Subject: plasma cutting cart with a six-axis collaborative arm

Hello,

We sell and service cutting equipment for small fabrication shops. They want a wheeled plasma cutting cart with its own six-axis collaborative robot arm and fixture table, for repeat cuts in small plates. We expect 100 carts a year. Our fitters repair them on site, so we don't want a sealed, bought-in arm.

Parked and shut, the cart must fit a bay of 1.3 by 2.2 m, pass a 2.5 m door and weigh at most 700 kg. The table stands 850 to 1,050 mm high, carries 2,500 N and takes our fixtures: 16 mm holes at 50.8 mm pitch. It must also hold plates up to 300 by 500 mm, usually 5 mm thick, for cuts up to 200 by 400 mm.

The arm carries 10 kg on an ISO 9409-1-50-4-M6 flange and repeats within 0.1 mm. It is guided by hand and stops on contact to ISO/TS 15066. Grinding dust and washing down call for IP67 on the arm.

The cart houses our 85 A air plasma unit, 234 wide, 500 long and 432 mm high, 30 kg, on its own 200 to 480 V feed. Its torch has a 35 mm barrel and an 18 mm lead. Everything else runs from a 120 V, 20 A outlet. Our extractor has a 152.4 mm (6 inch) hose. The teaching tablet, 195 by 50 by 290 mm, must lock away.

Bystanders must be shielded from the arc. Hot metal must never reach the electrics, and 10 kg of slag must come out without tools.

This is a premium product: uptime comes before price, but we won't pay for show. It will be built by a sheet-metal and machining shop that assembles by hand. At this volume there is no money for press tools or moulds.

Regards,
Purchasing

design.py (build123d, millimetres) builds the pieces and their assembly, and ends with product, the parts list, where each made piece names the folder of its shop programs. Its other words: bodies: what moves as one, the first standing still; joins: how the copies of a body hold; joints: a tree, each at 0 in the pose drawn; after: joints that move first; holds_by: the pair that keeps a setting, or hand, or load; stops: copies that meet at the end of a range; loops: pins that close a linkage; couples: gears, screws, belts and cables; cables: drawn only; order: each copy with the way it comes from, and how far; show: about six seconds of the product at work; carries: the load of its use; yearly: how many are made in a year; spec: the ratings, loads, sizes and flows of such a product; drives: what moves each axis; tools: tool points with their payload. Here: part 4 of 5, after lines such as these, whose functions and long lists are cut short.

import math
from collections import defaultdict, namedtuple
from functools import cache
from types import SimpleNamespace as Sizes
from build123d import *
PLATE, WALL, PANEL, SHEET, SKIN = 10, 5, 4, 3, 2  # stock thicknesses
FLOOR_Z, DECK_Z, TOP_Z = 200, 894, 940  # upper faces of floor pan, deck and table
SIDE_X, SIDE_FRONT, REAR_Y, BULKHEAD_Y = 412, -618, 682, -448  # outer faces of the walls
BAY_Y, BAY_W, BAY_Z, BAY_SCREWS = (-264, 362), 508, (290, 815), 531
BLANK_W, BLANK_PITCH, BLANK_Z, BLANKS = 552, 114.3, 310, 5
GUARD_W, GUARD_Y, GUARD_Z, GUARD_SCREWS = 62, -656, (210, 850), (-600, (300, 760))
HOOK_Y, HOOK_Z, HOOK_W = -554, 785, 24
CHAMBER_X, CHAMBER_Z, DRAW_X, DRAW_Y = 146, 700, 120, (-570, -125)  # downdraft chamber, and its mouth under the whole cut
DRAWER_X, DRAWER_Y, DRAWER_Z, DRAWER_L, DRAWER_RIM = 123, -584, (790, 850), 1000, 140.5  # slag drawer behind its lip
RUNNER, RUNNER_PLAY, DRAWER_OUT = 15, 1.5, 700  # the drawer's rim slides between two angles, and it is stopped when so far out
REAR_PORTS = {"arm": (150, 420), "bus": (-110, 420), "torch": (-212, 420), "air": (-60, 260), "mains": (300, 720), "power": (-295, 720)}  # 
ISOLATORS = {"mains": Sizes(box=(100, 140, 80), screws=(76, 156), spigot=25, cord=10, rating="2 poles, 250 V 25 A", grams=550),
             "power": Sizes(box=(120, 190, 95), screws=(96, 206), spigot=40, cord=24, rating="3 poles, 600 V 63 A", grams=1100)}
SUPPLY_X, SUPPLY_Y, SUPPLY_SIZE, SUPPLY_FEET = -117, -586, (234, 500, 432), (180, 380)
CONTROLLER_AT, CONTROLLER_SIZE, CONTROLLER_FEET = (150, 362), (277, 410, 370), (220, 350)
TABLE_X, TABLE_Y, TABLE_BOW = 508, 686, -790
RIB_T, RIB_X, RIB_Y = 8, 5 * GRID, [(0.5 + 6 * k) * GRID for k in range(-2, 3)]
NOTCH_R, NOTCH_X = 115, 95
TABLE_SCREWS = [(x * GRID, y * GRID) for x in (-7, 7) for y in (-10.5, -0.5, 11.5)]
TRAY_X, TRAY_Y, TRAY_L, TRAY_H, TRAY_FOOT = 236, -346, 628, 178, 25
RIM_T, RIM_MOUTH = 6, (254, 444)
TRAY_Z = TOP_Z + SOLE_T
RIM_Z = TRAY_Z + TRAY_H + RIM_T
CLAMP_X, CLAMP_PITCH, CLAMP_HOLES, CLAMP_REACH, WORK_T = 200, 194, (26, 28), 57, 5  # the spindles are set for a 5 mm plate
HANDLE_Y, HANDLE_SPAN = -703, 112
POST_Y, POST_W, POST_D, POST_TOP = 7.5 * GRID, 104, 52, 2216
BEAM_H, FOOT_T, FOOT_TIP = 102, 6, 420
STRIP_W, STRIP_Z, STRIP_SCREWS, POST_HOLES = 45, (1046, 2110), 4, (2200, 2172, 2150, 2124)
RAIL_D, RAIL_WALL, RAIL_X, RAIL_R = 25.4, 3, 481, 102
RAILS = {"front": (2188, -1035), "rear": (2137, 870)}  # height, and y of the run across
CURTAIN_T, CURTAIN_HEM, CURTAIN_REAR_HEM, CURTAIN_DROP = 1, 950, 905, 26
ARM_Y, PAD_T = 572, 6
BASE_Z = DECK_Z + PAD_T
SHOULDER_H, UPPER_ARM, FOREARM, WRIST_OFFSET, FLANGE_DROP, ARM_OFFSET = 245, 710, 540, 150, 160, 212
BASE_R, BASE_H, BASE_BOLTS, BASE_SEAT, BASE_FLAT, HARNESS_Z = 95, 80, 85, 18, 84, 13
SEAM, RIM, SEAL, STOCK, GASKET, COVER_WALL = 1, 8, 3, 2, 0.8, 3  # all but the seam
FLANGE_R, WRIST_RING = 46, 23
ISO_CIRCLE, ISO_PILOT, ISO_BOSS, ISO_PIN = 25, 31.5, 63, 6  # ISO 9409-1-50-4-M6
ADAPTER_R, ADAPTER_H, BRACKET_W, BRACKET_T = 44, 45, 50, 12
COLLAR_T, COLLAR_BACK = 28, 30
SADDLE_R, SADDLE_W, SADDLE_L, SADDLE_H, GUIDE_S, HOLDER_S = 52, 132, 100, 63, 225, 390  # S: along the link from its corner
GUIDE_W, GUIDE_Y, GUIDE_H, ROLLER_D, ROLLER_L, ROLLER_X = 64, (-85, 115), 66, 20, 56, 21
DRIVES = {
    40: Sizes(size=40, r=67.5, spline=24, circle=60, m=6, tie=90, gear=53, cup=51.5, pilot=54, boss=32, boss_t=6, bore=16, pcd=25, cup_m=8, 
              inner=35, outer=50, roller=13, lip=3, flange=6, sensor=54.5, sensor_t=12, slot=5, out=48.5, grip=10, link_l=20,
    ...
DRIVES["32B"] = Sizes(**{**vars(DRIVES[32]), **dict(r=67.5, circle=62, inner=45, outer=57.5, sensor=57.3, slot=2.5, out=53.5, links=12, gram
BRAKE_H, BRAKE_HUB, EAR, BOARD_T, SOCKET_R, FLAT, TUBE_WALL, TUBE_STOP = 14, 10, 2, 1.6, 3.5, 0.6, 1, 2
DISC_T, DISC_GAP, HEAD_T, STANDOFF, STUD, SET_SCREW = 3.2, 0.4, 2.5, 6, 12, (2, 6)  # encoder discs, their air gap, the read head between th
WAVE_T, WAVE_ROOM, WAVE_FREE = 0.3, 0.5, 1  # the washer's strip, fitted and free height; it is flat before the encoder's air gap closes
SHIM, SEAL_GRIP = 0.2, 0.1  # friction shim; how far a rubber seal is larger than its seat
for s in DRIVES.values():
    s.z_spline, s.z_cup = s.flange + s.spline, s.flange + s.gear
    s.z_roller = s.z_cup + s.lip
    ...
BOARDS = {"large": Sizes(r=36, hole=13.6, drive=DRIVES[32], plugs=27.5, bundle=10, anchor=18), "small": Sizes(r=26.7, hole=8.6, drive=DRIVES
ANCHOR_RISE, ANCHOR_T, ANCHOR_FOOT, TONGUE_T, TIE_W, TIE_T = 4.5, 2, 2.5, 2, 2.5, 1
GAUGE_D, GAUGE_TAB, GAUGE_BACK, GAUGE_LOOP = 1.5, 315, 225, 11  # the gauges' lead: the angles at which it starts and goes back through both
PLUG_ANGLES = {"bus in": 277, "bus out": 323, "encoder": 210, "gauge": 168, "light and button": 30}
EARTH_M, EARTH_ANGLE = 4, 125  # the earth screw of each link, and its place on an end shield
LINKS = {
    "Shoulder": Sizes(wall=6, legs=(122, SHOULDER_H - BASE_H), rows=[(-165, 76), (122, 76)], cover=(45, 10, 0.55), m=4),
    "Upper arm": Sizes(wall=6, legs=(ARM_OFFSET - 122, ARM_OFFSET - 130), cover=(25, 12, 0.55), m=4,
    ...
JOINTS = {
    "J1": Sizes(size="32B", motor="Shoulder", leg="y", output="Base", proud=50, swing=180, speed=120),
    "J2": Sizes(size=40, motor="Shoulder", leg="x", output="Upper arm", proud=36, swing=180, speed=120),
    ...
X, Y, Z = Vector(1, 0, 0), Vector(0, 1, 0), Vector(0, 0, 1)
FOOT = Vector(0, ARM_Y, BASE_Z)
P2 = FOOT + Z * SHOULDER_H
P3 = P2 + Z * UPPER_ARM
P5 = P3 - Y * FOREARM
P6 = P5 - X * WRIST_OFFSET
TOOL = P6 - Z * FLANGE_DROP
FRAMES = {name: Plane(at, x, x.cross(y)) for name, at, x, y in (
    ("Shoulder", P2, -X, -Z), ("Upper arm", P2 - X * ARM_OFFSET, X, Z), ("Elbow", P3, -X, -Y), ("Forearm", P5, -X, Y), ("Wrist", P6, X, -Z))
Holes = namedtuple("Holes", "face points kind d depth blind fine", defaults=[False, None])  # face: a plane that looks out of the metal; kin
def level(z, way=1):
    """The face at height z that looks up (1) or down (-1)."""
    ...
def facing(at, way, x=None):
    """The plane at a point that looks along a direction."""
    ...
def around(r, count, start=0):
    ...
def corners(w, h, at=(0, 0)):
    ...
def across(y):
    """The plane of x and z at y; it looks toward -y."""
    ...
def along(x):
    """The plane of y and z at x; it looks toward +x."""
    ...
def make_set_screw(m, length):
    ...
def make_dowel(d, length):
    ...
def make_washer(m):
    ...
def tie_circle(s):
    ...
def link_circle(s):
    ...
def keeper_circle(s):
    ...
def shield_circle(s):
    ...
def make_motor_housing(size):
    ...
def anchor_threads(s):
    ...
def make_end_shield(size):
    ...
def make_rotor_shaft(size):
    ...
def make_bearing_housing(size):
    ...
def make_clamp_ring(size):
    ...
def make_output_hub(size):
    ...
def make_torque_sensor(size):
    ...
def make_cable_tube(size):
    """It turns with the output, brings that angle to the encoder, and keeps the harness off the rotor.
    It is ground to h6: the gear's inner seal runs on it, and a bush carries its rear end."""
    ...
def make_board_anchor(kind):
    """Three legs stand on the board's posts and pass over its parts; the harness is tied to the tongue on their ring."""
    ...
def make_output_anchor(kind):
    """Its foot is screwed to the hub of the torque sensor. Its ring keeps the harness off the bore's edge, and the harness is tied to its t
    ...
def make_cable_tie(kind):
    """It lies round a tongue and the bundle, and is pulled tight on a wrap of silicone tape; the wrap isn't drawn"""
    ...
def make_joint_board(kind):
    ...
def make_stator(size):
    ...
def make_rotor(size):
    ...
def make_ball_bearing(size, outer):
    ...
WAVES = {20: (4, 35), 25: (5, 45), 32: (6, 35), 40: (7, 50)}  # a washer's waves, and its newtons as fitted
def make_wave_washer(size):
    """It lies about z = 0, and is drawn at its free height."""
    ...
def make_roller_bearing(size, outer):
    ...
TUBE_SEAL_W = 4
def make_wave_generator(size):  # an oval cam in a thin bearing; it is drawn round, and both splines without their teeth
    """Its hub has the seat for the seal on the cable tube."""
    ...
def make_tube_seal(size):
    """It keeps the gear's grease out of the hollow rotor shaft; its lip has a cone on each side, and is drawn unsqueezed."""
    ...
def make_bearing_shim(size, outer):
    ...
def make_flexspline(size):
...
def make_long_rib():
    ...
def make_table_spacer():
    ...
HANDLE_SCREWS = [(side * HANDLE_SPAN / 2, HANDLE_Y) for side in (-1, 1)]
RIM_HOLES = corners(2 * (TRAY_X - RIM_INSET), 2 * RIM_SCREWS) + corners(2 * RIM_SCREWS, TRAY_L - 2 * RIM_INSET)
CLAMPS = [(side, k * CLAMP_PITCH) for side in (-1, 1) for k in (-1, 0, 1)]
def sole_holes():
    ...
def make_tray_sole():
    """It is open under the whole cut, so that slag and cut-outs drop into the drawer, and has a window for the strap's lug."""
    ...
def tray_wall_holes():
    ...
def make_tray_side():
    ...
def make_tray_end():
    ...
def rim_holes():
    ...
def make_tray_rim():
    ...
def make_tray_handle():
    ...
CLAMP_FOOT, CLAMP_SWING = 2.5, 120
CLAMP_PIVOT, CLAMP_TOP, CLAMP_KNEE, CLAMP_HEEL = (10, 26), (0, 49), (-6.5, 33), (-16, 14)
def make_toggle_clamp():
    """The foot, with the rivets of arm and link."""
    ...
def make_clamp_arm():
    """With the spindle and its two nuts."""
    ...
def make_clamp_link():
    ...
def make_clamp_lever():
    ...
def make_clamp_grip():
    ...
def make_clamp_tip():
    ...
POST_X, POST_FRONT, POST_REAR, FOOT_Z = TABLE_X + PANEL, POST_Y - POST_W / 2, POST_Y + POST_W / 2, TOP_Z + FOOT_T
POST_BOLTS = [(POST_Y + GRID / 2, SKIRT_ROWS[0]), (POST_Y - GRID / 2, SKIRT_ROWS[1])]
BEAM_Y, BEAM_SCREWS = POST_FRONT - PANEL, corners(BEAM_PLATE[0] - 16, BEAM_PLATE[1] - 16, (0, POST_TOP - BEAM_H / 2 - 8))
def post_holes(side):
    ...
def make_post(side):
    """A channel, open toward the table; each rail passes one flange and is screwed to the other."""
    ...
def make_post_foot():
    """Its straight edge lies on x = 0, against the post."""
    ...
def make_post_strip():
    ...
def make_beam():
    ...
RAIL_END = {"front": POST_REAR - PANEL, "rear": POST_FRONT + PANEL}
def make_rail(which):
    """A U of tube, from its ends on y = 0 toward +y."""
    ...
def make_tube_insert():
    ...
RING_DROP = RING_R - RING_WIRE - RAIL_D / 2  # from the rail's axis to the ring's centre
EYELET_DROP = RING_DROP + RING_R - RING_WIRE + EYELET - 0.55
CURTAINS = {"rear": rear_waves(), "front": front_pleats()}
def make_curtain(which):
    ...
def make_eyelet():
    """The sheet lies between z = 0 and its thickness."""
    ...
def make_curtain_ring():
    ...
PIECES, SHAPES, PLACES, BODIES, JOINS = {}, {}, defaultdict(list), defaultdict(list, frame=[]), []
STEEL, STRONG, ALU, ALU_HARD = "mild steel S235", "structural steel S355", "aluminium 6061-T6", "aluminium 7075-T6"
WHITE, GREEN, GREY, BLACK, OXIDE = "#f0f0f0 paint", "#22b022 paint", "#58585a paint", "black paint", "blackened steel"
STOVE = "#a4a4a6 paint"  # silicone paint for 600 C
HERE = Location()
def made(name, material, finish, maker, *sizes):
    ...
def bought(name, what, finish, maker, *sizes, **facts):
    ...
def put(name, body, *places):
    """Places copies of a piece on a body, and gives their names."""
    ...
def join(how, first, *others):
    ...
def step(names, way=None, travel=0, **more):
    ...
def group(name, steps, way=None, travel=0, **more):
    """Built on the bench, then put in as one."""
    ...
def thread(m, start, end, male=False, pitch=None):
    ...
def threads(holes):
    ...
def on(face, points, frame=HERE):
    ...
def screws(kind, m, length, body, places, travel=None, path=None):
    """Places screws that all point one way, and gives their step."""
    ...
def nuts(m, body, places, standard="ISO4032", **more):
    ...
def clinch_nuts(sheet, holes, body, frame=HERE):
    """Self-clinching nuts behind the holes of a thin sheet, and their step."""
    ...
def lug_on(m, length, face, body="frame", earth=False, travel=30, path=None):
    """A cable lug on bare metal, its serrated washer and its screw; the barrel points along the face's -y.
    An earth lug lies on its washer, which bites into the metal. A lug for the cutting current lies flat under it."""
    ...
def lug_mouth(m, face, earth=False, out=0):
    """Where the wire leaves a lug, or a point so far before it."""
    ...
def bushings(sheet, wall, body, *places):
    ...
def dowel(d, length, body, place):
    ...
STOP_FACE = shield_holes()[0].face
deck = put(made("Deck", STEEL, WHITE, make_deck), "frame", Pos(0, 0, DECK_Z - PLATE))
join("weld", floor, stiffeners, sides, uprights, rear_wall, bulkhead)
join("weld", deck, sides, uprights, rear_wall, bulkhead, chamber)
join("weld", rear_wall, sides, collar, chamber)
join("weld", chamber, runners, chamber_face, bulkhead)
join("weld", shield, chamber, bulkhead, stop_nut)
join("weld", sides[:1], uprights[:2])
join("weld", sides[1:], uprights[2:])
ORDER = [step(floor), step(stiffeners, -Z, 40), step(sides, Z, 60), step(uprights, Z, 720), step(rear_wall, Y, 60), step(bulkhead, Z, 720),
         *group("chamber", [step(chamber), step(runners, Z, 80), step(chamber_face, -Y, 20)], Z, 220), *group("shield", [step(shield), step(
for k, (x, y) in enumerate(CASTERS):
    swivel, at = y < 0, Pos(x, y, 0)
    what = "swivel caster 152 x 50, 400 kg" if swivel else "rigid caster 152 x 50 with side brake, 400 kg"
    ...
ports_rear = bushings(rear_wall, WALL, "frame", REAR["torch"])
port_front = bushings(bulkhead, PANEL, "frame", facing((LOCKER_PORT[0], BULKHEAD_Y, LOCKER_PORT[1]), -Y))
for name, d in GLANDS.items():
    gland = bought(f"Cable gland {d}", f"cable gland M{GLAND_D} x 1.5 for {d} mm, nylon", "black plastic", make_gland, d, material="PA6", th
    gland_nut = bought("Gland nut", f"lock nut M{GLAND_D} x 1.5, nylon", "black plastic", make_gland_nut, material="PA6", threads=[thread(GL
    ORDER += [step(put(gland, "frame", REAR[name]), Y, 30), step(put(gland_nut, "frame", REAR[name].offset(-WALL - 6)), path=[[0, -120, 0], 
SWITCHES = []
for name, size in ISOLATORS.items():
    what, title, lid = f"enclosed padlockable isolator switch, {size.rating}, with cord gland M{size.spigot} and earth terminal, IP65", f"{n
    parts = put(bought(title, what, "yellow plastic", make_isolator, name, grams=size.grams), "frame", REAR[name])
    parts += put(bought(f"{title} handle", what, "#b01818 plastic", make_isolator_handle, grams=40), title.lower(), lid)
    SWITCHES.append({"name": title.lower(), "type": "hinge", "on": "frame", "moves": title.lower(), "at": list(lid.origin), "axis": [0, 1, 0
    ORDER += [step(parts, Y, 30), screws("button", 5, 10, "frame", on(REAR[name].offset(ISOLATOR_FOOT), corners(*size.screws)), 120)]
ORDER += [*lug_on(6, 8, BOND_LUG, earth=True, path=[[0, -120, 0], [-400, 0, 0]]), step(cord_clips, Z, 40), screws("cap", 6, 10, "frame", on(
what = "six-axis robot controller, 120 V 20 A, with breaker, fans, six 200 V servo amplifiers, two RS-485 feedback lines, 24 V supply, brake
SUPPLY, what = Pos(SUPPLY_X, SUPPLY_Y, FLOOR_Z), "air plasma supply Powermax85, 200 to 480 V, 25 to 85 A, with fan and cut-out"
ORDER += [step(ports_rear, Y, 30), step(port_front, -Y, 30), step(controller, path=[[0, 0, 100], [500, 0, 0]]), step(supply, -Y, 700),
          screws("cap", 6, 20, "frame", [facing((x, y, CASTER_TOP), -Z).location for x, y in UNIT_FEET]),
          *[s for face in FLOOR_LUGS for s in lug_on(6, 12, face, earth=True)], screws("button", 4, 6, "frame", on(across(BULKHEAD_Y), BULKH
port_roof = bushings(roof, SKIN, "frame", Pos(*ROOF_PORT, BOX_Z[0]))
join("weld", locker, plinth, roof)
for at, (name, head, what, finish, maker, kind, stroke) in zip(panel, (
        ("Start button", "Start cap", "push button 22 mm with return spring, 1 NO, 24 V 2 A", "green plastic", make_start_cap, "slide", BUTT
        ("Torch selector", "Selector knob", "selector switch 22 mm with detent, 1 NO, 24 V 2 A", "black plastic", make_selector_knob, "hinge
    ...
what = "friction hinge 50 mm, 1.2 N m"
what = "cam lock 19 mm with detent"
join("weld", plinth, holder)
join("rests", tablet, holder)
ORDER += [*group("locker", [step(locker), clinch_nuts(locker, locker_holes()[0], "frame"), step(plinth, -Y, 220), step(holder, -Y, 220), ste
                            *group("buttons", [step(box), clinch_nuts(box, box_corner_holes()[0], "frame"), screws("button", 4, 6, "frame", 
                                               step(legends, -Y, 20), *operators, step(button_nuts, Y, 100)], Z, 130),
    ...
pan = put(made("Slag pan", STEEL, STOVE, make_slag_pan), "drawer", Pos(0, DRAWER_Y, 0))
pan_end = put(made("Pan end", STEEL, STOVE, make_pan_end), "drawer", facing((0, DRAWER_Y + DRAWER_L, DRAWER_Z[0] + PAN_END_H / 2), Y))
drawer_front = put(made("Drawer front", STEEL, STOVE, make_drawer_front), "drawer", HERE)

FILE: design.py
stop_lug = put(made("Stop lug", STEEL, STOVE, make_stop_lug), "drawer", Plane((-PAN_X, STOP_Y + STOP_PIN / 2 + DRAWER_OUT, STOP_Z), -X, -Z))
slot_caps = put(made("Slot cap", STEEL, STOVE, make_slot_cap), "drawer",
                *[facing((side * DRAWER_X, BULKHEAD_Y - CATCH_NOSE + out, CATCH_Z), -X * side) for out in (0, DRAWER_OUT) for side in (-1, 1)])
join("weld", pan, pan_end, drawer_front, stop_lug, slot_caps)
what = "indexing plunger M{} x {}, pin {}, with return spring and no rest position".format(*STOP_THREAD, STOP_PIN)
drawer_stop = put(bought("Plunger body", what, "blackened steel", make_plunger_body, grams=45, threads=[thread(STOP_THREAD[0], (0, 0, 0), (0, 0, -STOP_BODY), True, STOP_THREAD[1])]), "frame", STOP_FACE.offset(STOP_NUT))

drawer_stop += put(bought("Plunger pin", what, "blackened steel", make_plunger_pin, grams=35), "drawer stop", STOP_FACE.offset(STOP_NUT))
SWITCHES.append({"name": "drawer stop", "type": "slide", "on": "frame", "moves": "drawer stop", "at": list(STOP_FACE.origin), "axis": [-1, 0, 0], "range": [0, STOP_STROKE], "holds_by": drawer_stop})
SWITCH_FACE = facing((PAN_X + SWITCH_GAP, *SWITCH_AT), X)
drawer_switch = put(bought("Drawer switch", "inductive proximity switch M12 x 1, all metal, weld-field immune, range 6, 1 NO, 24 V 0.2 A", "stainless steel", make_drawer_switch, grams=30,
                           threads=[thread(SWITCH_THREAD[0], (0, 0, SWITCH_L), (0, 0, 0), True, SWITCH_THREAD[1])]), "frame", SWITCH_FACE)
switch_nut = put(bought("Switch nut", "ISO4035 M{}x{}".format(*SWITCH_THREAD), "zinc steel", make_switch_nut), "frame", facing((CHAMBER_X, *SWITCH_AT), X))
catches = put(bought("Drawer catch", f"leaf spring catch {CATCH_W} x {CATCH_T}, stainless spring steel", "stainless steel", make_drawer_catch, material="stainless spring steel 301", flexible=True),
              "frame", *[Plane((side * PAN_X, BULKHEAD_Y, CATCH_Z), X * side, Z * side) for side in (-1, 1)])
ORDER += [step(catches, -Y, 300), screws("button", 4, 6, "frame", on(across(BULKHEAD_Y - CATCH_T), CATCH_SCREWS), 300),
          *group("drawer", [step(pan), step(slot_caps, Z, 80), step(pan_end, Y, 20), step(drawer_front, -Y, 20), step(stop_lug, -X, 20)], -Y, DRAWER_L + 200),
          step(drawer_stop, -X, 50), *[step(names, path=[[50, 0, 0], [0, 0, -100], [400, 0, 0]]) for names in (drawer_switch, switch_nut)],
          step(put(made("Corner guard", STEEL, GREEN, make_corner_guard), "frame", HERE), -Y, 150),
          screws("button", 4, 6, "frame", on(along(WALL - SIDE_X + SKIN), [(GUARD_SCREWS[0], z) for z in GUARD_SCREWS[1]]), path=[[100, 0, 0], [0, -200, 0]])]

# ---- table
top = put(made("Table top", STEEL, OXIDE, make_table_top), "frame", Pos(0, 0, UNDER))
skirts = put(made("Table skirt", STEEL, OXIDE, make_skirt), "frame", Pos(-TABLE_X, 0, 0), Pos(TABLE_X - PLATE, 0, 0))
long_ribs = put(made("Long rib", STEEL, OXIDE, make_long_rib), "frame", Pos(-RIB_X, 0, 0), Pos(RIB_X, 0, 0))
SPLIT_RIBS = [y for y in RIB_Y if DRAW_Y[0] < y < DRAW_Y[1] or y > ARM_Y - NOTCH_R]
ribs = put(made("Cross rib", STEEL, OXIDE, make_cross_rib), "frame", *[Pos(0, y, 0) for y in RIB_Y if y not in SPLIT_RIBS])
rear_ribs = put(made("Rear rib", STEEL, OXIDE, make_rear_rib), "frame", *[Pos(0, y, 0) * Rot(0, 0, angle) for y in SPLIT_RIBS for angle in (180, 0)])
join("weld", top, long_ribs, ribs, rear_ribs, skirts)
join("weld", skirts, ribs)
JOINS += [[skirts[k % 2], rib, "weld"] for k, rib in enumerate(rear_ribs)]
WIRE_SPOTS = [Vector(DECK_PORT[0] + side * 6, DECK_PORT[1], UNDER) for side in (1, -1)]  # where work lead and earth wire turn down to the bushing
WORK_LUG, TABLE_LUG = (Plane((*at, UNDER), Z.cross(Vector(*at, UNDER) - spot).normalized(), -Z) for at, spot in zip((WORK_AT, TABLE_PE_AT), WIRE_SPOTS))
LEFT_BAY = [[0, 0, -170], [-350, 0, 0]]
terminal_cover = put(made("Terminal cover", STEEL, WHITE, make_terminal_cover), "frame", Pos(0, 0, DECK_Z - PLATE - SKIN))
port_deck = bushings(terminal_cover, SKIN, "frame", Pos(*DECK_PORT, DECK_Z - PLATE))
ORDER += [step(put(made("Table spacer", STEEL, "zinc steel", make_table_spacer), "frame", *[Pos(x, y, DECK_Z) for x, y in TABLE_SCREWS]), Z, 20),
          *group("table", [step(top), step(long_ribs, -Z, 30), step(ribs + rear_ribs, -Z, 60), step(skirts[:1], -X, 30), step(skirts[1:], X, 30)], Z, 130),
          screws("sunk", 10, 60, "frame", on(level(TOP_Z), TABLE_SCREWS)), *lug_on(8, 12, WORK_LUG, path=LEFT_BAY), *lug_on(6, 12, TABLE_LUG, earth=True, path=LEFT_BAY),
          *group("terminal cover", [step(terminal_cover), step(port_deck, Z, 20)], path=LEFT_BAY),
          screws("button", 5, 8, "frame", [facing((x, y, DECK_Z - PLATE - SKIN), -Z).location for x, y in WINDOW_SCREWS], path=LEFT_BAY)]

# ---- blank plates and hook
for side in (-1, 1):
    places = [facing((side * SIDE_X, y, BLANK_Z + k * BLANK_PITCH), X * side).location for y in BAY_Y for k in range(BLANKS)]
    ORDER += [step(put(made("Blank plate", STEEL, WHITE, make_blank_plate), "frame", *places), X * side, 80),
              screws("button", 5, 8, "frame", [place * Pos(way * BAY_SCREWS / 2, 0, SKIN) for place in places for way in (-1, 1)])]
ORDER += [step(put(made("Cable hook", STRONG, BLACK, make_cable_hook), "frame", Pos(-SIDE_X, HOOK_Y, HOOK_Z)), -X, 80),
          screws("button", 5, 10, "frame", [facing((-SIDE_X - WALL, y, z), -X).location for y, z in HOOK_SCREWS])]

# ---- tray
TRAY = Pos(0, TRAY_Y, TRAY_Z)
sole = put(made("Tray sole", STEEL, OXIDE, make_tray_sole), "frame", Pos(0, 0, TOP_Z))
handle = put(bought("Tray handle", f"bridge handle {HANDLE_SPAN} mm with M6 inserts", "black plastic", make_tray_handle, grams=60,
                    threads=threads(Holes(level(0, -1), [(x, 0) for x, _ in HANDLE_SCREWS], "tap", 6, 14))), "frame", Pos(0, HANDLE_Y, TRAY_Z))
SIDE_PLACES, END_PLACES = ([TRAY * Rot(0, 0, a + more) * Pos(out, 0, 0) for a in (0, 180)] for out, more in ((TRAY_X, 0), (TRAY_L / 2, 90)))
walls = put(made("Tray end", STEEL, GREEN, make_tray_end), "frame", *END_PLACES) + put(made("Tray side", STEEL, GREEN, make_tray_side), "frame", *SIDE_PLACES)
RIM_AT = Pos(0, TRAY_Y, RIM_Z - RIM_T)
rim = put(made("Tray rim", STEEL, OXIDE, make_tray_rim), "frame", RIM_AT)
STRAP_LUGS = [Plane((*STRAP_AT, TOP_Z), -Y, Z), Plane((*STRAP_AT, RIM_Z - RIM_T), Y, -Z)]
ORDER += [*group("sole", [step(sole), step(handle, Z, 20), screws("sunk", 6, 16, "frame", on(sole_holes()[0].face, sole_holes()[0].points, Pos(0, 0, TOP_Z)))], Z, 30),
          *lug_on(6, 12, STRAP_LUGS[0]),
          *[s for wall, at in zip(walls, END_PLACES + SIDE_PLACES) for s in group(wall.lower(), [step([wall]), clinch_nuts([wall], tray_wall_holes()[0], "frame", at)], Z, 30)],
          screws("button", 6, 16, "frame", on(level(TRAY_Z + SHEET), SIDE_SCREWS + END_SCREWS)),
          *group("rim", [step(rim), *lug_on(6, 8, STRAP_LUGS[1])], Z, 40), screws("sunk", 5, 12, "frame", on(level(RIM_T), RIM_HOLES, RIM_AT))]
what, TOGGLES, KNEES = "horizontal toggle clamp, 900 N, with riveted friction joints", [], []
for k, (side, y) in enumerate(CLAMPS):
    at, name = Pos(side * CLAMP_X, TRAY_Y + y, RIM_Z) * Rot(0, 0, 90 + 90 * side), f"clamp {k + 1}"
    parts = [put(bought(title, what, finish, maker, grams=grams), body, at * Pos(shift))[0] for title, finish, maker, grams, body, shift in (
        ("Toggle clamp", "zinc steel", make_toggle_clamp, 60, "frame", X * 0), ("Clamp arm", "zinc steel", make_clamp_arm, 48, f"{name} arm", X * 0),
        ("Clamp link", "zinc steel", make_clamp_link, 10, f"{name} link", X * 0), ("Clamp lever", "zinc steel", make_clamp_lever, 42, name, X * 0),
        ("Clamp grip", "#c01818 plastic", make_clamp_grip, 10, name, X * 0), ("Clamp tip", "#c01818 rubber", make_clamp_tip, 3, f"{name} arm", Vector(CLAMP_REACH, 0, WORK_T)))]
    pivot, top_rivet, knee, heel = ({"at": list((at * Pos(x, 0, z)).position), "axis": [0, -side, 0]} for x, z in (CLAMP_PIVOT, CLAMP_TOP, CLAMP_KNEE, CLAMP_HEEL))
    TOGGLES += [{"name": f"{name} arm", "type": "hinge", "on": "frame", "moves": f"{name} arm", **pivot}, {"name": f"{name} link", "type": "hinge", "on": "frame", "moves": f"{name} link", **heel},
                {"name": name, "type": "hinge", "on": f"{name} arm", "moves": name, **top_rivet, "range": [0, CLAMP_SWING], "holds_by": [parts[1], parts[3]]}]
    KNEES.append({"between": [name, f"{name} link"], **knee})
    ORDER.append(step(parts, Z, 30))
ORDER.append(screws("cap", 5, 8, "frame", on(level(RIM_T + CLAMP_FOOT), rim_holes()[1].points, RIM_AT), 60))


# ---- the six cartridges
def body_of(link):
    return "frame" if link == "Base" else link.lower()


def build_cartridge(joint):
    """Places a joint's pieces, and gives the steps that build it on the bench and screw it into its casting.
    Flexspline and circular spline are meshed first, round and in view. The motor then goes on over the cable tube, with its brake released
    and its shaft turned slowly, so that the wave generator enters last. Board, encoder and brake come off by their screws."""
    j = JOINTS[joint]
    s, own, frame = DRIVES[j.size], j.size, cartridge(joint)
    n, at, out, fixed, moving, fast = s.size, frame.location, frame.z_dir, body_of(j.motor), body_of(j.output), f"{joint} rotor"
    stator_g, rotor_g, wave_g, roller_g, spline_g, flex_g, brake_g = s.grams
    motor = f"frameless servo motor {2 * s.stator:g} x {s.stack}, 200 V {s.watts} W, {s.torque:g} N m"
    gear = f"strain wave gear component set size {n}, ratio {s.ratio}"
    rollers = f"crossed roller bearing {2 * s.inner:g} x {2 * s.outer:g} x {s.roller}"
    balls = f"ball bearing {s.bearing}-2RS C3, {2 * s.shaft:g} x {2 * s.ball:g} x {s.ball_w}"
    brake = f"spring-applied brake {2 * s.brake:g} x {BRAKE_H}, 24 V {s.coil} W, {s.hold:g} N m"
    encoder = f"dual inductive absolute encoder for shafts {2 * s.shaft:g} and {2 * s.tube:g}, 19 bit, 3.3 V, two SSI lines, turn counter with battery input"
    ball_places = (at * Pos(0, 0, s.z_wall), at * Pos(0, 0, s.z_room - s.ball_w))
    housing = put(made(f"Motor housing {own}", ALU, "aluminium", make_motor_housing, own), fixed, at)
    shield = put(made(f"End shield {n}", ALU, "aluminium", make_end_shield, n), fixed, at)
    shaft = put(made(f"Rotor shaft {n}", "alloy steel 42CrMo4", "steel", make_rotor_shaft, n), fast, at)
    case = put(made(f"Bearing housing {own}", ALU, "aluminium", make_bearing_housing, own), fixed, at)
    clamp = put(made(f"Clamp ring {own}", ALU_HARD, "aluminium", make_clamp_ring, own), fixed, at)
    hub = put(made(f"Output hub {own}", ALU_HARD, "aluminium", make_output_hub, own), moving, at)
    sensor = put(made(f"Torque sensor {own}", ALU_HARD, "aluminium", make_torque_sensor, own), moving, at)
    tube = put(made(f"Cable tube {n}", "stainless steel 304", "stainless steel", make_cable_tube, n), moving, at)
    board = put(made(f"Joint board {s.board}", "FR4", "green plastic", make_joint_board, s.board), fixed, at * level(s.z_board, -1).location)
    stator = put(bought(f"Stator {n}", motor, "copper", make_stator, n, grams=stator_g), fixed, at)
    rotor = put(bought(f"Rotor {n}", motor, "blackened steel", make_rotor, n, grams=rotor_g), fast, at)
    outers = put(bought(f"Ball bearing outer ring {n}", balls, "steel", make_ball_bearing, n, True, material="bearing steel 100Cr6"), fixed, *ball_places)
    inners = put(bought(f"Ball bearing inner ring {n}", balls, "steel", make_ball_bearing, n, False, material="bearing steel 100Cr6"), fast, *ball_places)
    spring = put(bought(f"Wave washer {n}", f"wave washer for a {2 * s.ball:g} bearing, {WAVE_T} thick, {WAVE_FREE} free, {WAVES[n][1]} N at {WAVE_ROOM}", "blackened steel", make_wave_washer, n,
                        material="spring steel", flexible=True), fixed, at * Pos(0, 0, s.z_room - s.ball_w - WAVE_ROOM / 2))
    wave = put(bought(f"Wave generator {n}", gear, "steel", make_wave_generator, n, grams=wave_g), fast, at)
    flex = put(bought(f"Flexspline {n}", gear, "steel", make_flexspline, n, grams=flex_g), moving, at)
    spline = put(bought(f"Circular spline {n}", gear, "blackened steel", make_circular_spline, n, grams=spline_g), fixed, at)
    outer = put(bought(f"Crossed roller outer ring {own}", rollers, "steel", make_roller_bearing, own, True, grams=roller_g // 2), fixed, at)
    inner = put(bought(f"Crossed roller inner ring {own}", rollers, "steel", make_roller_bearing, own, False, grams=roller_g // 2), moving, at)
    outer_shim, inner_shim = (put(bought(f"{title} bearing shim {own}", f"shim ring {2 * r:g}, selected from 0.2 to 0.5 in steps of 0.02", "steel", make_bearing_shim, own, r == s.outer, material="spring steel"), body, at)
                              for title, r, body in (("Outer", s.outer, fixed), ("Inner", s.inner, moving)))
    coil = put(bought(f"Brake body {n}", brake, "blackened steel", make_brake_body, n, grams=brake_g - round(s.brake), threads=threads(brake_threads(s))), fixed, at)
    disc = put(bought(f"Brake disc {n}", brake, "brass", make_brake_disc, n, grams=round(s.brake)), fast, at)
    head = put(bought(f"Encoder read head {n}", encoder, "green plastic", make_read_head, n, grams=s.posts - 8), fixed, at)
    motor_ring = put(bought(f"Motor encoder ring {n}", f"rotor disc for an inductive encoder, {2 * s.ring} x {2 * s.shaft:g}", "aluminium", make_motor_ring, n, material=ALU, threads=threads(disc_screw(s, True))), fast, at)
    output_ring = put(bought(f"Output encoder ring {n}", f"rotor disc for an inductive encoder, {2 * s.ring} x {2 * s.tube:g}", "aluminium", make_output_ring, n, material=ALU, threads=threads(disc_screw(s, False))), moving, at)
    grub = bought("Set screw M{}x{}".format(*SET_SCREW), "ISO4026 M{}x{}".format(*SET_SCREW), "blackened steel", make_set_screw, *SET_SCREW)
    grubs = [put(grub, body, at * disc_screw(s, body == fast).face.offset(r + SET_SCREW[1] - s.ring).location) for body, r in ((fast, s.shaft - FLAT), (moving, s.tube))]
    bush = put(bought(f"Tube bush {n}", f"flanged plain bearing {2 * s.tube:g} x {2 * s.tube + 3:g} x 3, polymer", "light grey plastic", make_tube_bush, n, material="acetal (POM)"), fixed, at)
    seal = put(bought(f"Lip seal {own}", f"shaft seal NBR {2 * s.land} x {2 * s.land + 8} x 4", "black rubber", make_lip_seal, own, material="rubber NBR"), fixed, at)
    tube_seal = put(bought(f"Tube seal {n}", f"shaft seal FKM {2 * s.tube:g} x {2 * s.shaft + 3:g} x {TUBE_SEAL_W}", "black rubber", make_tube_seal, n, material="rubber FKM"), fast, at)
    gauges = put(bought(f"Strain gauge ring {own}", f"two full bridges of strain gauges on a flexible circuit, 1 kohm, size {own}", "#c8861e plastic", make_gauge_ring, own, grams=0.5), moving, at)
    posts = put(bought(f"Standoff M{s.small_m}", f"hexagon standoff M{s.small_m} x {STANDOFF}, male and female", "zinc steel", make_standoff, s.small_m, material=STEEL,
                       threads=[thread(s.small_m, (0, 0, 0), (0, 0, -STUD), True), thread(s.small_m, (0, 0, STANDOFF), (0, 0, 1))]),
                fixed, *on(level(s.z_head - HEAD_T, -1), around(s.posts, 3), at))
    shims = put(bought(f"Friction shim {n}", f"diamond-coated friction shim for gear size {n}, friction 0.4", "steel", make_friction_shim, n, material="spring steel"),
                moving, at * Pos(0, 0, s.z_top - 3 - SHIM), at * Pos(0, 0, s.z_cup))
    sleeve = put(bought(f"Harness sleeve {n}", f"cable sleeve for {2 * s.tube:g} x {TUBE_WALL:g} tube, NBR", "black rubber", make_harness_sleeve, n, material="rubber NBR"), moving, at)
    pin = dowel(s.pin, 3 * s.pin, moving, at * Pos(s.out, 0, s.z_face - 1.5 * s.pin))
    peg = dowel(s.m, s.peg, fixed, at * Pos(-s.circle, 0, (s.flange - s.peg) / 2))
    join("glue", housing, stator)
    join("glue", shaft, rotor, wave)
    join("glue", sensor, tube, gauges)
    join("press", shaft, inners)
    join("press", housing, peg)
    join("press", case, outer)
    join("press", hub, inner)
    join("press", clamp, seal)
    join("press", wave, tube_seal)
    join("press", head, bush)
    join("press", sensor, pin)
    join("press", tube, sleeve)
    rear, hub_face = at * level(s.z_end, -1).location, at * Pos(0, 0, s.z_face - 1) * Rot(0, 0, 90)
    anchors = [(put(made(f"Board anchor {s.board}", "PA12", "white plastic", make_board_anchor, s.board), fixed, rear), fixed, rear * Pos(0, 0, ANCHOR_RISE))]
    output_anchor = []
    if j.output != "Flange":
        anchors.append((put(made(f"Output anchor {s.board}", "PA12", "white plastic", make_output_anchor, s.board), moving, hub_face), moving, hub_face * Pos(0, 0, ANCHOR_FOOT)))
        output_anchor = [step(anchors[1][0], out, 15), screws("cap", s.small_m, 8, moving, on(level(s.z_face - 1 + ANCHOR_FOOT), anchor_threads(s).points, at))]
    ties = []
    for anchor, body, place in anchors:
        tie = put(bought(f"Cable tie {s.board}", f"cable tie {TIE_W} x 100, heat-stabilised nylon", "black plastic", make_cable_tie, s.board, material="PA6", flexible=True), body, place * Pos(0, 0, 0.5))
        join("tie", anchor, tie)
        ties += tie
    RUNNING[joint] = Sizes(stator=stator[0], rotor=rotor[0], wave=wave[0], flex=flex[0], socket=frame.from_local_coords((0, s.socket + 0.2, s.z_shield)))
    steps = [step(case), step(outer_shim, out, 30), *group(f"{joint} hub", [step(hub), step(inner_shim, out, 20), step(outer + inner, out, 30)], out, 40),
             step(shims[:1], out, 20), *group(f"{joint} seal", [step(clamp), step(seal, out, 15)], out, 20),
             *group(f"{joint} sensor", [step(sensor), step(pin, out, 20), step(tube, -out, 30), step(gauges, out, 15), *output_anchor], out, 190), step(shims[1:], -out, 170), step(flex, -out, 170),
             screws("cap", s.cup_m, s.cup_l, moving, on(level(s.z_cup - s.boss_t, -1), around(s.pcd, 8, 22.5), at), 170), step(spline, -out, 170),
             *([screws("cap", s.m, s.spline + 10, fixed, on(level(s.flange, -1), tie_circle(DRIVES[n]), at), 120)] if s.sleeved else []),
             *group(f"{joint} motor", [step(housing), step(peg, out, 25), step(stator, -out, 50),
                                       *group(f"{joint} rotor", [step(shaft), step(rotor, -out, 70), step([outers[0], inners[0]], out, 40), step([outers[1], inners[1]], -out, 40)], -out, 90),
                                       *group(f"{joint} shield", [step(shield), step(spring, out, 20)], -out, 40), step(coil + disc, -out, 40),
                                       screws("cap", s.small_m, 16 if s.ball_w > 5 else 12, fixed, on(level(s.z_shield - EAR, -1), shield_circle(s), at)), step(wave, out, 40), step(tube_seal, out, 15)], -out, 130),
             screws("cap", s.m, s.z_clamp - s.flange + 5, fixed, on(level(s.z_clamp), keeper_circle(s), at), 110),
             step(motor_ring, -out, 40), step(grubs[0], frame.y_dir, 20), *group(f"{joint} read head", [step(head), step(bush, -out, 10)], -out, 30), step(posts, -out, 30),
             step(output_ring, -out, 20), step(grubs[1], frame.y_dir, 20), step(board, -out, 20), step(sleeve, -out, 20), step(anchors[0][0], -out, 20),
             screws("cap", s.small_m, 10, fixed, on(level(s.z_end - ANCHOR_RISE, -1), around(s.posts, 3), at))]
    return [*group(f"{joint} cartridge", steps, out, 200), screws("cap", s.m, s.tie, fixed, on(level(s.z_clamp), tie_circle(s), at), 120), step(ties, in_place="tied")]


def earth_face(link):
    """Where a link's earth lug lies: under the base's web, on the bare end shield of the shoulder's or the elbow's drive, or behind a link's flange."""
    joint = {"Base": "J1", "Shoulder": "J1", "Upper arm": "J2", "Elbow": "J3", "Forearm": "J4", "Wrist": "J5"}[link]
    s, at = DRIVES[JOINTS[joint].size], cartridge(joint).location
    if link == "Base":
        return Plane(FOOT + Vector(*BASE_EARTH, BASE_FACE - s.grip), -Y, -Z)
    if link == JOINTS[joint].motor:
        return Plane(at * Rot(0, 0, EARTH_ANGLE) * Pos(s.shield, 0, 0) * level(s.z_shield, -1).location)
    return Plane(at * Plane((*earth_spot(s), s.z_face + s.grip), Y, Z).location)


def earth_lug(link, length, travel):
    return lug_on(EARTH_M, length, earth_face(link), body_of(link), True, travel)


def seam_seal(joint, holder):
    j, r = JOINTS[joint], seam_of(joint)[1]
    frame = cartridge(joint)
    seal = put(bought(f"Face seal {2 * r:g}", f"axial face seal NBR {2 * (r - RIM):g} x {2 * (r - RIM + SEAL):g} x 4", "black rubber", make_seam_seal, r, material="rubber NBR"),
               body_of(j.motor), frame.offset(DRIVES[j.size].z_face - j.proud + WRIST_RING * (joint == "J6") - SEAM / 2))
    join("press", holder, seal)
    return step(seal, frame.z_dir, 80)


def link_screws(joint, travel):
    """From inside the next link, through its cover's opening, into the torque sensor."""
    j = JOINTS[joint]
    s = DRIVES[j.size]
    return screws("cap", s.m, s.link_l, body_of(j.output), on(level(s.z_face + s.grip), link_circle(s), cartridge(joint).location), travel)


def close(name):
    """Gasket, cover and four screws at each corner of a link."""
    link, at, body, steps = LINKS[name], FRAMES[name].location, body_of(name), []
    for k, (plane, points) in enumerate(covers(name)):
        title, face = name + ("" if name != "Upper arm" else (" lower", " top")[k]), at * plane.location
        way = Plane(face).z_dir
        cover = put(made(f"{title} cover", "PA12", WHITE, make_cover, name, k), body, at)
        steps += [step(put(made(f"{title} gasket", "rubber NBR", "black rubber", make_gasket, name, k), body, face * Pos(0, 0, (GASKET - 1) / 2)), way, 120), step(cover, way, 120),
                  screws("cap", link.m, 3 * link.m + 1 if link.m == 3 else 12, body, [face * Pos(x, y, COVER_SEAT[link.m]) for x, y in points], 80)]
        if name == "Shoulder":
            light = put(bought("Status light", "flexible LED strip 24 V 1 W, green", "#30e030 plastic", make_status_light, grams=6), body, at)
            join("glue", cover, light)
            steps.append(step(light, way, 40))
    return steps


# ---- the arm, from the base out
RUNNING = {}
# The castings are heat treated to T6 before they are machined; their steps don't list it
casting = {name: put(made(name, "aluminium A356", WHITE, maker), body_of(name), FRAMES[name]) for name, maker in (
    ("Shoulder", make_shoulder), ("Upper arm", make_upper_arm), ("Elbow", make_elbow), ("Forearm", make_forearm), ("Wrist", make_wrist))}
foot = put(made("Base", ALU, "#303032 paint", make_base), "frame", Pos(FOOT))
HOUSING = Pos(FOOT + Y * BASE_FLAT + Z * PLUG_Z)
PLUG, BUS_SOCKET = HOUSING * Pos(0, HOUSING_L, 0), Plane(HOUSING * housing_holes()[2].face.location)
plug_housing = put(made("Connector housing", ALU, "#303032 paint", make_connector_housing), "frame", HOUSING)
plug_ring = put(bought("Housing O-ring", "ORING {:g}x{:g}".format(*HOUSING_RING), "black rubber", make_o_ring, *HOUSING_RING), "frame", HOUSING * across(HOUSING_GROOVE[1] - HOUSING_RING[1] / 2).location)
plug = put(bought("Base connector", "keyed circular connector MIL-DTL-5015, shell 28, with plug and angled hood, 37 poles, 250 V 13 A, leading earth contact, IP67 with its gasket", "#303032 paint", make_base_connector, grams=380), "frame", PLUG)
bus_plug = put(bought("Bus connector", "keyed screened M12 connector, panel socket M16 x 1.5 with angled plug, 8 poles, 30 V 2 A, IP67 with its gasket", "#303032 paint", make_bus_connector, grams=60,
                      threads=[thread(BUS_THREAD[0], (0, 0, 0), (0, 0, -BUS_STUD), True, BUS_THREAD[1])]), "frame", BUS_SOCKET)
CLIP = Pos(FOOT + Y * CLIP_SCREW[1] + Z * HARNESS_Z)
clip = put(bought("Harness clamp", "P-clip 17 x 10 for M4", "zinc steel", make_p_clip, CLIP_R, CLIP_TAB / 2, CLIP_SCREW[0], 4, material=STEEL), "frame", CLIP)
ring = put(made("Wrist ring", ALU, "#3aa84a paint", make_wrist_ring), "wrist", cartridge("J6"))
flange = put(made("Tool flange", ALU, "#444446 paint", make_tool_flange), "flange", cartridge("J6"))
grommet = put(bought("Flange grommet", f"membrane grommet {2 * FLANGE_BORE}, NBR", "black rubber", make_flange_grommet, material="rubber NBR"), "flange", cartridge("J6"))
join("glue", casting["Wrist"], ring)
join("press", flange, grommet)
# Harness and leads are drawn in before each joint's ties are pulled, and plugged before the covers; the order has no steps for them
arm = [step(casting["Shoulder"]), *build_cartridge("J1"), *earth_lug("Shoulder", 6, 130), seam_seal("J1", casting["Shoulder"]), step(foot, -Z, 80), link_screws("J1", 60), *earth_lug("Base", 8, 30),
       *group("connector housing", [step(plug_housing), step(plug_ring, -Y, 10), step(bus_plug, -X, 20)], Y, 30), screws("cap", 4, 45, "frame", on(facing((0, 0, 0), Y), corners(*HOUSING_SCREWS), PLUG)),
       step(plug, Y, 30), screws("cap", 3, 10, "frame", on(facing((0, 4, 0), Y), corners(*PLUG_SCREWS), PLUG), 110),
       step(clip, -Z, 40), screws("cap", 4, 8, "frame", [CLIP * facing((CLIP_SCREW[0], 0, CLIP_R - CLIP_TAB), -Z).location]),
       *build_cartridge("J2"), seam_seal("J2", casting["Shoulder"]), step(casting["Upper arm"], -X, 80), *earth_lug("Upper arm", 8, 140), link_screws("J2", 140),
       *group("elbow", [step(casting["Elbow"]), *build_cartridge("J3"), *earth_lug("Elbow", 6, 110), seam_seal("J3", casting["Elbow"]), *build_cartridge("J4"), seam_seal("J4", casting["Elbow"])], X, 80),
       link_screws("J3", 140), step(casting["Forearm"], -Y, 80), *earth_lug("Forearm", 8, 450), link_screws("J4", 450),
       *build_cartridge("J5"), seam_seal("J5", casting["Forearm"]), step(casting["Wrist"], -X, 60), *earth_lug("Wrist", 6, 110), link_screws("J5", 120),
       *build_cartridge("J6"), step(ring, -Z, 90), seam_seal("J6", ring), step(flange, -Z, 70), link_screws("J6", 40), step(grommet, -Z, 20),
       *[s for name in LINKS for s in close(name)]]

pad = put(made("Base pad", "phenolic laminate", "black plastic", make_base_pad), "frame", Pos(0, ARM_Y, DECK_Z))
pad_ring = put(bought("Base O-ring", "ORING {:g}x{:g}".format(*PAD_RING), "black rubber", make_o_ring, *PAD_RING), "frame", Pos(FOOT + Z * (PAD_RING[1] / 2 - PAD_GROOVE[1])))
base_pins = put(bought("Base dowel", "dowel pin {} x {}, glass-epoxy".format(*BASE_PIN), "#c8b070 plastic", make_dowel, *BASE_PIN, grams=3.5), "frame", *[Pos(x, y + ARM_Y, BASE_Z + 9 - BASE_PIN[1]) for x, y in BASE_PINS])
join("press", deck, base_pins)
ORDER += [step(base_pins, Z, 70), step(pad, Z, 70), step(pad_ring, Z, 70), *group("arm", arm, Z, 150)]
bush = bought("Insulating bush", "flanged insulating bush for M8, glass-epoxy", "#c8b070 plastic", make_insulating_bush, grams=2)
washer = bought("Base washer", "heavy washer DIN 7349 for M8", "zinc steel", make_base_washer, material=STEEL)
for side in (-1, 1):
    bolts, way_in, seat = [(x, y) for x, y in BASE_HOLES if (y - ARM_Y) * side > 0], lambda up: [[0, 0, up], [0, 120 * side, 0]], BASE_Z + BASE_SEAT
    ORDER += [step(put(bush, "frame", *on(level(seat), bolts)), path=way_in(56)), step(put(washer, "frame", *on(level(seat + BUSH_T), bolts)), path=way_in(52)),
              screws("cap", 8, 40, "frame", on(level(seat + BUSH_T + BASE_WASHER[2]), bolts), path=way_in(70))]

# ---- torch and lead guides
FACE = cartridge("J6").offset(FLANGE_FACE).location
adapter = put(made("Tool adapter", ALU, "#77777a paint", make_tool_adapter), "flange", FACE)
tool_pin = dowel(ISO_PIN, 12, "flange", FACE * Pos(0, ISO_CIRCLE, -6))
join("press", adapter, tool_pin)
teach = put(bought("Teach button", "push button M12, 2 NO, 24 V, for hand guiding", "black plastic", make_teach_button, grams=8, threads=[thread(12, (0, 0, 0), (0, 0, -16), True)]),
            "flange", FACE * facing((0, ADAPTER_FLAT, ADAPTER_H / 2), Y).location)
bracket = put(made("Torch bracket", ALU, "aluminium", make_torch_bracket), "flange", Pos(TOOL))
TORCH_PLACE = Pos(TOOL) * TORCH.location
torch_collar = put(made("Torch collar", ALU, "aluminium", make_torch_collar), "flange", TORCH_PLACE)
what = "plasma machine torch, 35 mm barrel, 85 A, with cartridge and cap contact"
torch = put(bought("Plasma torch", what, "#6a6a6c plastic", make_torch, grams=650), "flange", TORCH_PLACE)
torch += put(bought("Torch cartridge", what, "#8a8a8c plastic", make_cartridge_tip, grams=90), "flange", TORCH_PLACE)
join("clamp", torch_collar, torch[:1])
ORDER += [*group("adapter", [step(adapter), step(tool_pin, Z, 20), step(teach, Plane(FACE).y_dir, 30)], -Z, 30),
          *group("bracket", [step(bracket), step(torch_collar, -TORCH.y_dir, 30), screws("cap", 5, 25, "flange", on(facing((0, COLLAR_BACK + LEG_T, 0), Y), [(-COLLAR_SCREWS, 0), (COLLAR_SCREWS, 0)], TORCH_PLACE))], -Z, 30),
          screws("cap", 6, 65, "flange", on(level(ADAPTER_H + BRACKET_T), around(ISO_CIRCLE, 4, 45), FACE)), step(torch, TORCH_UP, 170),
          screws("cap", 5, 20, "flange", [TORCH_PLACE * facing((-COLLAR_LUG[0], COLLAR_LUG[1] + 6, 0), -X).location])]


def saddle_on(body, frame):
    """A saddle, and the U-bolt that draws it onto the arm's tube."""
    at, up = frame.location, frame.z_dir
    saddle = put(made("Saddle", STEEL, BLACK, make_saddle), body, at)
    bolt = put(bought("U-bolt", "U-bolt M6 for 104 mm tube", "zinc steel", make_u_bolt, material=STEEL,
                      threads=[thread(6, (x, 0, SADDLE_H + 10), (x, 0, SADDLE_H - 15), True) for x in (-U_BOLT_X, U_BOLT_X)]), body, at)
    join("clamp", casting[body.capitalize()], saddle, bolt)
    return [*group(f"{body} saddle", [step(saddle), clinch_nuts(saddle, saddle_holes()[0], body, at)], up, 60), step(bolt, -up, 140), nuts(6, body, on(level(SADDLE_H), [(-U_BOLT_X, 0), (U_BOLT_X, 0)], at))]


GUIDE, HOLDER = Plane(P5 + Y * GUIDE_S, X, Z), Plane(P2 - X * ARM_OFFSET + Z * HOLDER_S, X, Y)
GUIDE_AT = GUIDE.offset(SADDLE_H).location
HOLDER_AT = HOLDER.offset(SADDLE_H).location
eye = put(made("Lead eye", STEEL, BLACK, make_lead_eye), "upper arm", HOLDER_AT)
guide = put(made("Guide floor", STEEL, GREEN, make_guide_floor), "forearm", GUIDE_AT)
cheeks = put(made("Guide cheek", STEEL, GREEN, make_guide_cheek), "forearm", *[GUIDE_AT * Pos(x, 0, 0) for x in (-GUIDE_W / 2, GUIDE_W / 2 - SHEET)])
cage_places = [GUIDE_AT * Plane((side * GUIDE_W / 2, y, CAGE_Z + GUIDE_W / 2), X * side, Z * side * end).location for end, y in zip((-1, 1), GUIDE_Y) for side in (-1, 1)]
cages = put(made("Roller cage", STEEL, GREEN, make_roller_cage), "forearm", *cage_places)
join("weld", guide, cheeks)
JOINS += [[cheeks[k % 2], cage, "weld"] for k, cage in enumerate(cages)]
upright_rollers = [GUIDE_AT * Pos(side * ROLLER_X, y + end * (CAGE_OUT - 15), CAGE_Z + GUIDE_W / 2) for end, y in zip((-1, 1), GUIDE_Y) for side in (-1, 1)]
lying_rollers, bed_rollers = ([GUIDE_AT * facing((0, y, z), -X).location for y, z in spots] for spots in (GUIDE_ROLLERS, BED_ROLLERS))
guide_steps = [step(guide), step(cheeks, Z, 100), step(cages[0::2], -X, 40), step(cages[1::2], X, 40)]
made("Lead roller", "acetal (POM)", "white plastic", make_roller)  # it turns on its screw, whose lock nut is only run up; it has no joint
guide_steps += [step(put("Lead roller", "forearm", *upright_rollers[:2]), -Y, 40), step(put("Lead roller", "forearm", *upright_rollers[2:]), Y, 40),
                step(put("Lead roller", "forearm", *bed_rollers), Z, 90), step(put("Lead roller", "forearm", *lying_rollers), Z, 50)]
for places, half, length in ((upright_rollers, GUIDE_W / 2, 70), (lying_rollers, GUIDE_W / 2, 70), (bed_rollers, GUIDE_W / 2 + SHEET, 80)):
    guide_steps += [screws("cap", 5, length, "forearm", [p * Pos(0, 0, half) for p in places]), nuts(5, "forearm", [p * level(-half, -1).location for p in places], "ISO7040")]
ORDER += [*saddle_on("forearm", GUIDE), *group("guide", guide_steps, Z, 40), screws("button", 5, 8, "forearm", on(level(SHEET), saddle_holes()[0].points, GUIDE_AT), 100),
          *saddle_on("upper arm", HOLDER), *group("eye", [step(eye), step(bushings(eye, SHEET, "upper arm", HOLDER_AT * facing((0, *EYE_AT), -Y).location), Z, 20)], Y, 30),
          screws("button", 5, 8, "upper arm", on(level(SADDLE_H + SHEET), saddle_holes()[0].points, HOLDER.location))]

# ---- gantry and curtain
for side, name in ((-1, "Left post"), (1, "Right post")):
    post = put(made(name, STEEL, WHITE, make_post, side), "frame", HERE)
    post_foot = put(made("Post foot", STEEL, WHITE, make_post_foot), "frame", Pos(side * TABLE_X, POST_Y, TOP_Z) * Rot(0, 0, 90 - 90 * side))
    strip = put(made("Post strip", STEEL, "#10e010 paint", make_post_strip), "frame", facing((side * POST_X, POST_Y, sum(STRIP_Z) / 2), X * side))
    join("weld", post, post_foot)
    inside = [facing((side * (TABLE_X - PLATE), y, z), -X * side).location for y, z in POST_BOLTS]
    ORDER += [*group(name.lower(), [step(post), clinch_nuts(post, post_holes(side)[0], "frame"), step(post_foot, -X * side, 60), step(strip, X * side, 20),
                                    screws("button", 5, 8, "frame", on(post_holes(side)[0].face.offset(SKIN), post_holes(side)[0].points))], Z, 130),
              screws("hex", 10, 16, "frame", [Pos(x, y, FOOT_Z) for x, y in FOOT_BOLTS if x * side > 0]),
              screws("hex", 12, 30, "frame", [facing((side * POST_X, y, z), X * side).location for y, z in POST_BOLTS]),
              step(put(bought("Washer M12", "ISO7089 M12", "zinc steel", make_washer, 12), "frame", *inside), path=[[-18 * side, 0, 0], [0, 0, -120]]),
              nuts(12, "frame", [p * Pos(0, 0, 2.5) for p in inside], path=[[-15 * side, 0, 0], [0, 0, -120]])]
ORDER += [step(put(made("Gantry beam", STEEL, WHITE, make_beam), "frame", HERE), -Y, 60),
          step(put(made("Beam plate", STEEL, WHITE, make_beam_plate), "frame", *on(across(BEAM_Y), [(0, POST_TOP - BEAM_H / 2 - 8)])), -Y, 20),
          screws("button", 4, 6, "frame", on(across(BEAM_Y - SKIN), BEAM_SCREWS))]
for which, way, seat in (("rear", Y, BEAM_Y), ("front", -Y, POST_REAR)):
    z, ends = RAILS[which][0], (-RAIL_X, RAIL_X)
    rail = put(made(f"{which.title()} rail", STRONG, "#5c625c paint", make_rail, which), "frame", Pos(0, RAIL_END[which], z) * Rot(0, 0, 90 - 90 * way.Y))
    inserts = put(bought("Tube insert", f"weld-in tube nut M10 for {RAIL_D} x {RAIL_WALL} tube", "steel", make_tube_insert, material=STEEL, threads=[thread(10, (0, 0, 0), (0, 0, -25))]),
                  "frame", *[facing((x, RAIL_END[which], z), -way) for x in ends])
    join("weld", rail, inserts)
    what = f"welding curtain, flame-retardant vinyl sheet, shade 8, with eyelets, {which}"
    curtain = put(bought(f"{which.title()} curtain", what, "#202020 plastic", make_curtain, which, material="PVC", flexible=True), "frame", HERE)
    eyelets = put(bought(f"{which.title()} eyelet", what, "blackened steel", make_eyelet, material="brass C260"), "frame",
                  *[Plane(at + Z * (z - EYELET_DROP), Z, Z.cross(fold)) for at, _, fold in CURTAINS[which][1]])
    rings = put(bought("Curtain ring", "split curtain ring 52, wire 1.6", "blackened steel", make_curtain_ring, material="stainless steel 304"), "frame",
                *[Plane(at + Y * (CURTAIN_T / 2) * (which == "front") + Z * (z - RING_DROP), Z, heading) for at, heading, _ in CURTAINS[which][1]])
    join("rests", rings, rail)
    JOINS += [[a, b, "linked"] for a, b in zip(rings, eyelets)]
    ORDER += [*group(f"{which} rail", [step(rail), step(inserts, -way, 40)], way, 140), screws("button", 10, 25, "frame", [facing((x, seat, z), -way).location for x in ends]),
              step(curtain + eyelets, way, 700), step(rings, in_place="opened")]


# ---------------------------------------------------------------- cables
def cable(d, finish, *turns, bend=None):
    """Straight runs between (body, point), with each corner bent at three diameters or more."""
    points, through = [Vector(p) for _, p in turns], []
    ways = [(b - a).normalized() for a, b in zip(points, points[1:])]
    through.append((turns[0][0], points[0], ways[0]))
    for (body, _), p, u, v in zip(turns[1:], points[1:], ways, ways[1:]):
        lead = (bend or 3.1 * d) * math.tan(math.radians(u.get_angle(v)) / 2)
        through += [(body, p - u * lead, u), (body, p + v * lead, v)] if lead > 0.01 else [(body, p, u)]
    through.append((turns[-1][0], points[-1], ways[-1]))
    return hanging(d, finish, *through)


def hanging(d, finish, *through):
    return {"d": d, "finish": finish, "through": [[body, [round(v, 2) for v in p], [round(v, 3) for v in Vector(way).normalized()]] for body, p, way in through]}


def lane(turns, shift):
    """A path beside the harness's centre line, carried round each corner."""
    points, shift, out = [p for _, p in turns], Vector(shift), []
    ways = [(b - a).normalized() for a, b in zip(points, points[1:])]
    for (body, p), u, v in zip(turns, [ways[0], *ways], [*ways, ways[-1]]):
        share = shift.dot(v) / (1 + u.dot(v))
        out.append((body, p + shift - u * share))
        shift -= (u + v) * share
    return out


HARNESS = [("frame", FOOT + Y * (BASE_FLAT - PLUG_POCKET[1]) + Z * HARNESS_Z), ("frame", FOOT + Z * HARNESS_Z), ("shoulder", P2 - Z * 48), ("shoulder", P2 + X * 42 - Z * 37), ("shoulder", P2 + X * 42),
           ("upper arm", P2 - X * ARM_OFFSET), ("upper arm", P3 - X * ARM_OFFSET), ("elbow", P3), ("forearm", P5 + Y * 110), ("forearm", P5 + X * 41.5 + Y * 36), ("forearm", P5 + X * 41.5),
           ("wrist", P6), ("flange", TOOL - Z * (ADAPTER_H / 2)), ("flange", TOOL - Z * (ADAPTER_H / 2) - X * (ADAPTER_FLAT - 16))]
CONTACTS = PLUG.position - Y * PLUG_REAR[1]
INLET = [("frame", CONTACTS), ("frame", CONTACTS - Y * 8)]  # from the receptacle down to the harness's hole
# Each motor cable: its lane at the base connector, and the corner at which it leaves the harness.
BRANCHES = {"J1": ((4, 0, -4.5), 3), "J2": ((-4, 0, -4.5), 4), "J3": ((4, 0, 4.5), 7), "J4": ((-4, 0, 4.5), 7), "J5": ((0, 0, -3.6), 10), "J6": ((2.1, 0, 0), 11)}
MOTOR_D, BUS_LANE, BUS_D, EARTH_LANE, EARTH_D = 4, (-2, 0, 0), 2, (0, 0, 3), 2
LEAD_OUT, GAUGE_OUT, THIN_OUT = 14, 12, 9.5  # how high the bus, the gauges' lead and the encoder's rise from a board


def inlet(shift):
    return lane(INLET + HARNESS[:2], shift)[:3]


def on_board(joint, r, angle, height=0):
    """A point over a joint's board."""
    s, a = DRIVES[JOINTS[joint].size], math.radians(angle)
    return body_of(JOINTS[joint].motor), cartridge(joint).from_local_coords((r * math.cos(a), -r * math.sin(a), s.z_board - BOARD_T - height))


def socket(joint, name, height=0, aside=0):
    r = BOARDS[DRIVES[JOINTS[joint].size].board].plugs
    return on_board(joint, r, PLUG_ANGLES[name] + math.degrees(aside / r), height)


def branch(joint, shift, end):
    """Along the harness, then over the cartridge's rear and down onto a socket."""
    frame, path = cartridge(joint), lane(HARNESS, shift)[:BRANCHES[joint][1] + 1]
    height, spot = frame.to_local_coords(path[-1][1]).Z, frame.to_local_coords(end[1])
    return [*path[:None if joint == "J3" else -1], (end[0], frame.from_local_coords((spot.X, spot.Y, height))), end]


def motor_cable(joint):
    shift = BRANCHES[joint][0]
    return cable(MOTOR_D, "orange rubber", *inlet(shift), *branch(joint, shift, (body_of(JOINTS[joint].motor), RUNNING[joint].socket))[1:])


def bus():
    """From the bus connector to the first board, from board to board, and from the last one's button socket to the teach button."""
    way = lane(HARNESS, BUS_LANE)
    into = lambda joint: branch(joint, BUS_LANE, socket(joint, "bus in"))
    onward = lambda joint: [*branch(joint, BUS_LANE, socket(joint, "bus out"))[:-3:-1], way[BRANCHES[joint][1]]]
    start = [("frame", BUS_SOCKET.offset(-BUS_STUD).origin), ("frame", BUS_SOCKET.origin + X * (HOUSING_W / 2 - 12)), inlet(BUS_LANE)[2]]
    runs = [[*start, *into("J1")[1:]], [socket("J1", "bus out"), socket("J1", "bus out", LEAD_OUT), on_board("J2", 25, 190, 18), socket("J2", "bus in", 18), socket("J2", "bus in")],
            [*onward("J2"), *into("J3")[5:]], [socket("J3", "bus out"), socket("J3", "bus out", 36), socket("J4", "bus in", 30), socket("J4", "bus in")],
            [*onward("J4"), *into("J5")[8:]], [*onward("J5"), *into("J6")[11:]],
            [socket("J6", "light and button"), socket("J6", "light and button", LEAD_OUT), on_board("J6", 0, 0, LEAD_OUT), *HARNESS[12:]]]
    beside = lambda run, side: lane(run, (run[1][1] - run[0][1]).cross(X + Y + Z).normalized() * side * (BUS_D / 2 + 0.05))
    return [cable(BUS_D, colour, *beside(run, side)) for run in runs for side, colour in ((1, "red rubber"), (-1, "black rubber"))]


def earth_wires():
    """From the base connector's earth pin to the base, and from the lug of each link through the next joint to the next lug."""
    way = lane(HARNESS, EARTH_LANE)
    lug = lambda link, out=0, up=0: (body_of(link), lug_mouth(EARTH_M, earth_face(link), True, out) + earth_face(link).z_dir * up)
    rise = lambda link: [lug(link), lug(link, 16), lug(link, 16, 38)]

    def abreast(link, leg, on=0):
        """The point of a leg of the lane that is level with a lug, or so much further on."""
        start, along_leg = way[leg][1], (way[leg + 1][1] - way[leg][1]).normalized()
        return body_of(link), start + along_leg * ((lug(link)[1] - start).dot(along_leg) + on)

    runs = [[*inlet(EARTH_LANE), abreast("Base", 0, -28), ("frame", lug("Base", 9)[1] + Y * 14), lug("Base", 9), lug("Base")],
            [lug("Base"), abreast("Base", 1), abreast("Shoulder", 1, 38), *rise("Shoulder")[::-1]],
            [*rise("Shoulder"), *way[3:5], abreast("Upper arm", 4), lug("Upper arm")],
            [lug("Upper arm"), lug("Upper arm", 14), abreast("Upper arm", 5, 40), way[6], abreast("Elbow", 6, 38), *rise("Elbow")[::-1]],
            [*rise("Elbow"), way[7], abreast("Forearm", 7), lug("Forearm")],
            [lug("Forearm"), lug("Forearm", 8), abreast("Forearm", 7, 30), *way[8:11], abreast("Wrist", 10), lug("Wrist")]]
    return [cable(EARTH_D, EARTH_GREEN, *run) for run in runs]


def joint_leads(joint):
    """The strain gauges' lead and the encoder's flat cable run to the joint's board, and the brake's two wires to the motor's socket."""
    j = JOINTS[joint]
    s, frame, fixed = DRIVES[j.size], cartridge(joint), body_of(j.motor)
    (tab, back), rim, depth = gauge_spots(s), BOARDS[s.board].r, lambda z: s.z_end - z
    loop = [(body_of(j.output), frame.from_local_coords((*spot, s.z_face - 1 + height))) for spot, height in ((tab, 0.5), (tab, GAUGE_LOOP), (back, GAUGE_LOOP))]
    gauge = [*loop, (fixed, frame.from_local_coords((*back, s.z_end - GAUGE_OUT))), socket(joint, "gauge", GAUGE_OUT), socket(joint, "gauge")]
    head = depth(s.z_head - HEAD_T / 2)
    encoder = [on_board(joint, r, PLUG_ANGLES["encoder"], height) for r, height in ((rim, head), (rim + 3.2, head), (rim + 3.2, THIN_OUT))] + [socket(joint, "encoder", THIN_OUT), socket(joint, "encoder")]
    brake = [[(fixed, frame.from_local_coords((x, y, z))) for y, z in ((s.brake - 0.1, s.z_shield - 7), (s.socket, s.z_shield - 7), (s.socket, s.z_shield))] for x in (-2.7, 2.7)]
    return [cable(GAUGE_D, "grey rubber", *gauge), cable(1, "white rubber", *encoder), *[cable(1.1, colour, *wire) for colour, wire in zip(("black rubber", "red rubber"), brake)]]


def on_frame(d, finish, *points):
    return cable(d, finish, *[("frame", p) for p in points])


def port(name, y):
    return REAR_PORTS[name][0], y, REAR_PORTS[name][1]


def feed(name):
    """The cord that hangs from an isolator's gland."""
    size = ISOLATORS[name]
    x, y, z = port(name, REAR_Y + size.box[2] / 2)
    return on_frame(size.cord, "black rubber", (x, y, z - size.box[1] / 2 - GLAND_L), (x, y, FLOOR_Z + 100))


BOX_REAR, BOX_FRONT, SUPPLY_REAR = CONTROLLER_AT[1] + CONTROLLER_SIZE[1] / 2, CONTROLLER_AT[1] - CONTROLLER_SIZE[1] / 2, SUPPLY_Y + SUPPLY_SIZE[1]
BOX_LEFT, BOX_TOP = CONTROLLER_AT[0] - CONTROLLER_SIZE[0] / 2, FLOOR_Z + CONTROLLER_SIZE[2]
HOOD, EARTH_GREEN = PLUG.position + Vector(*HOOD_OUT), "#9ac020 rubber"
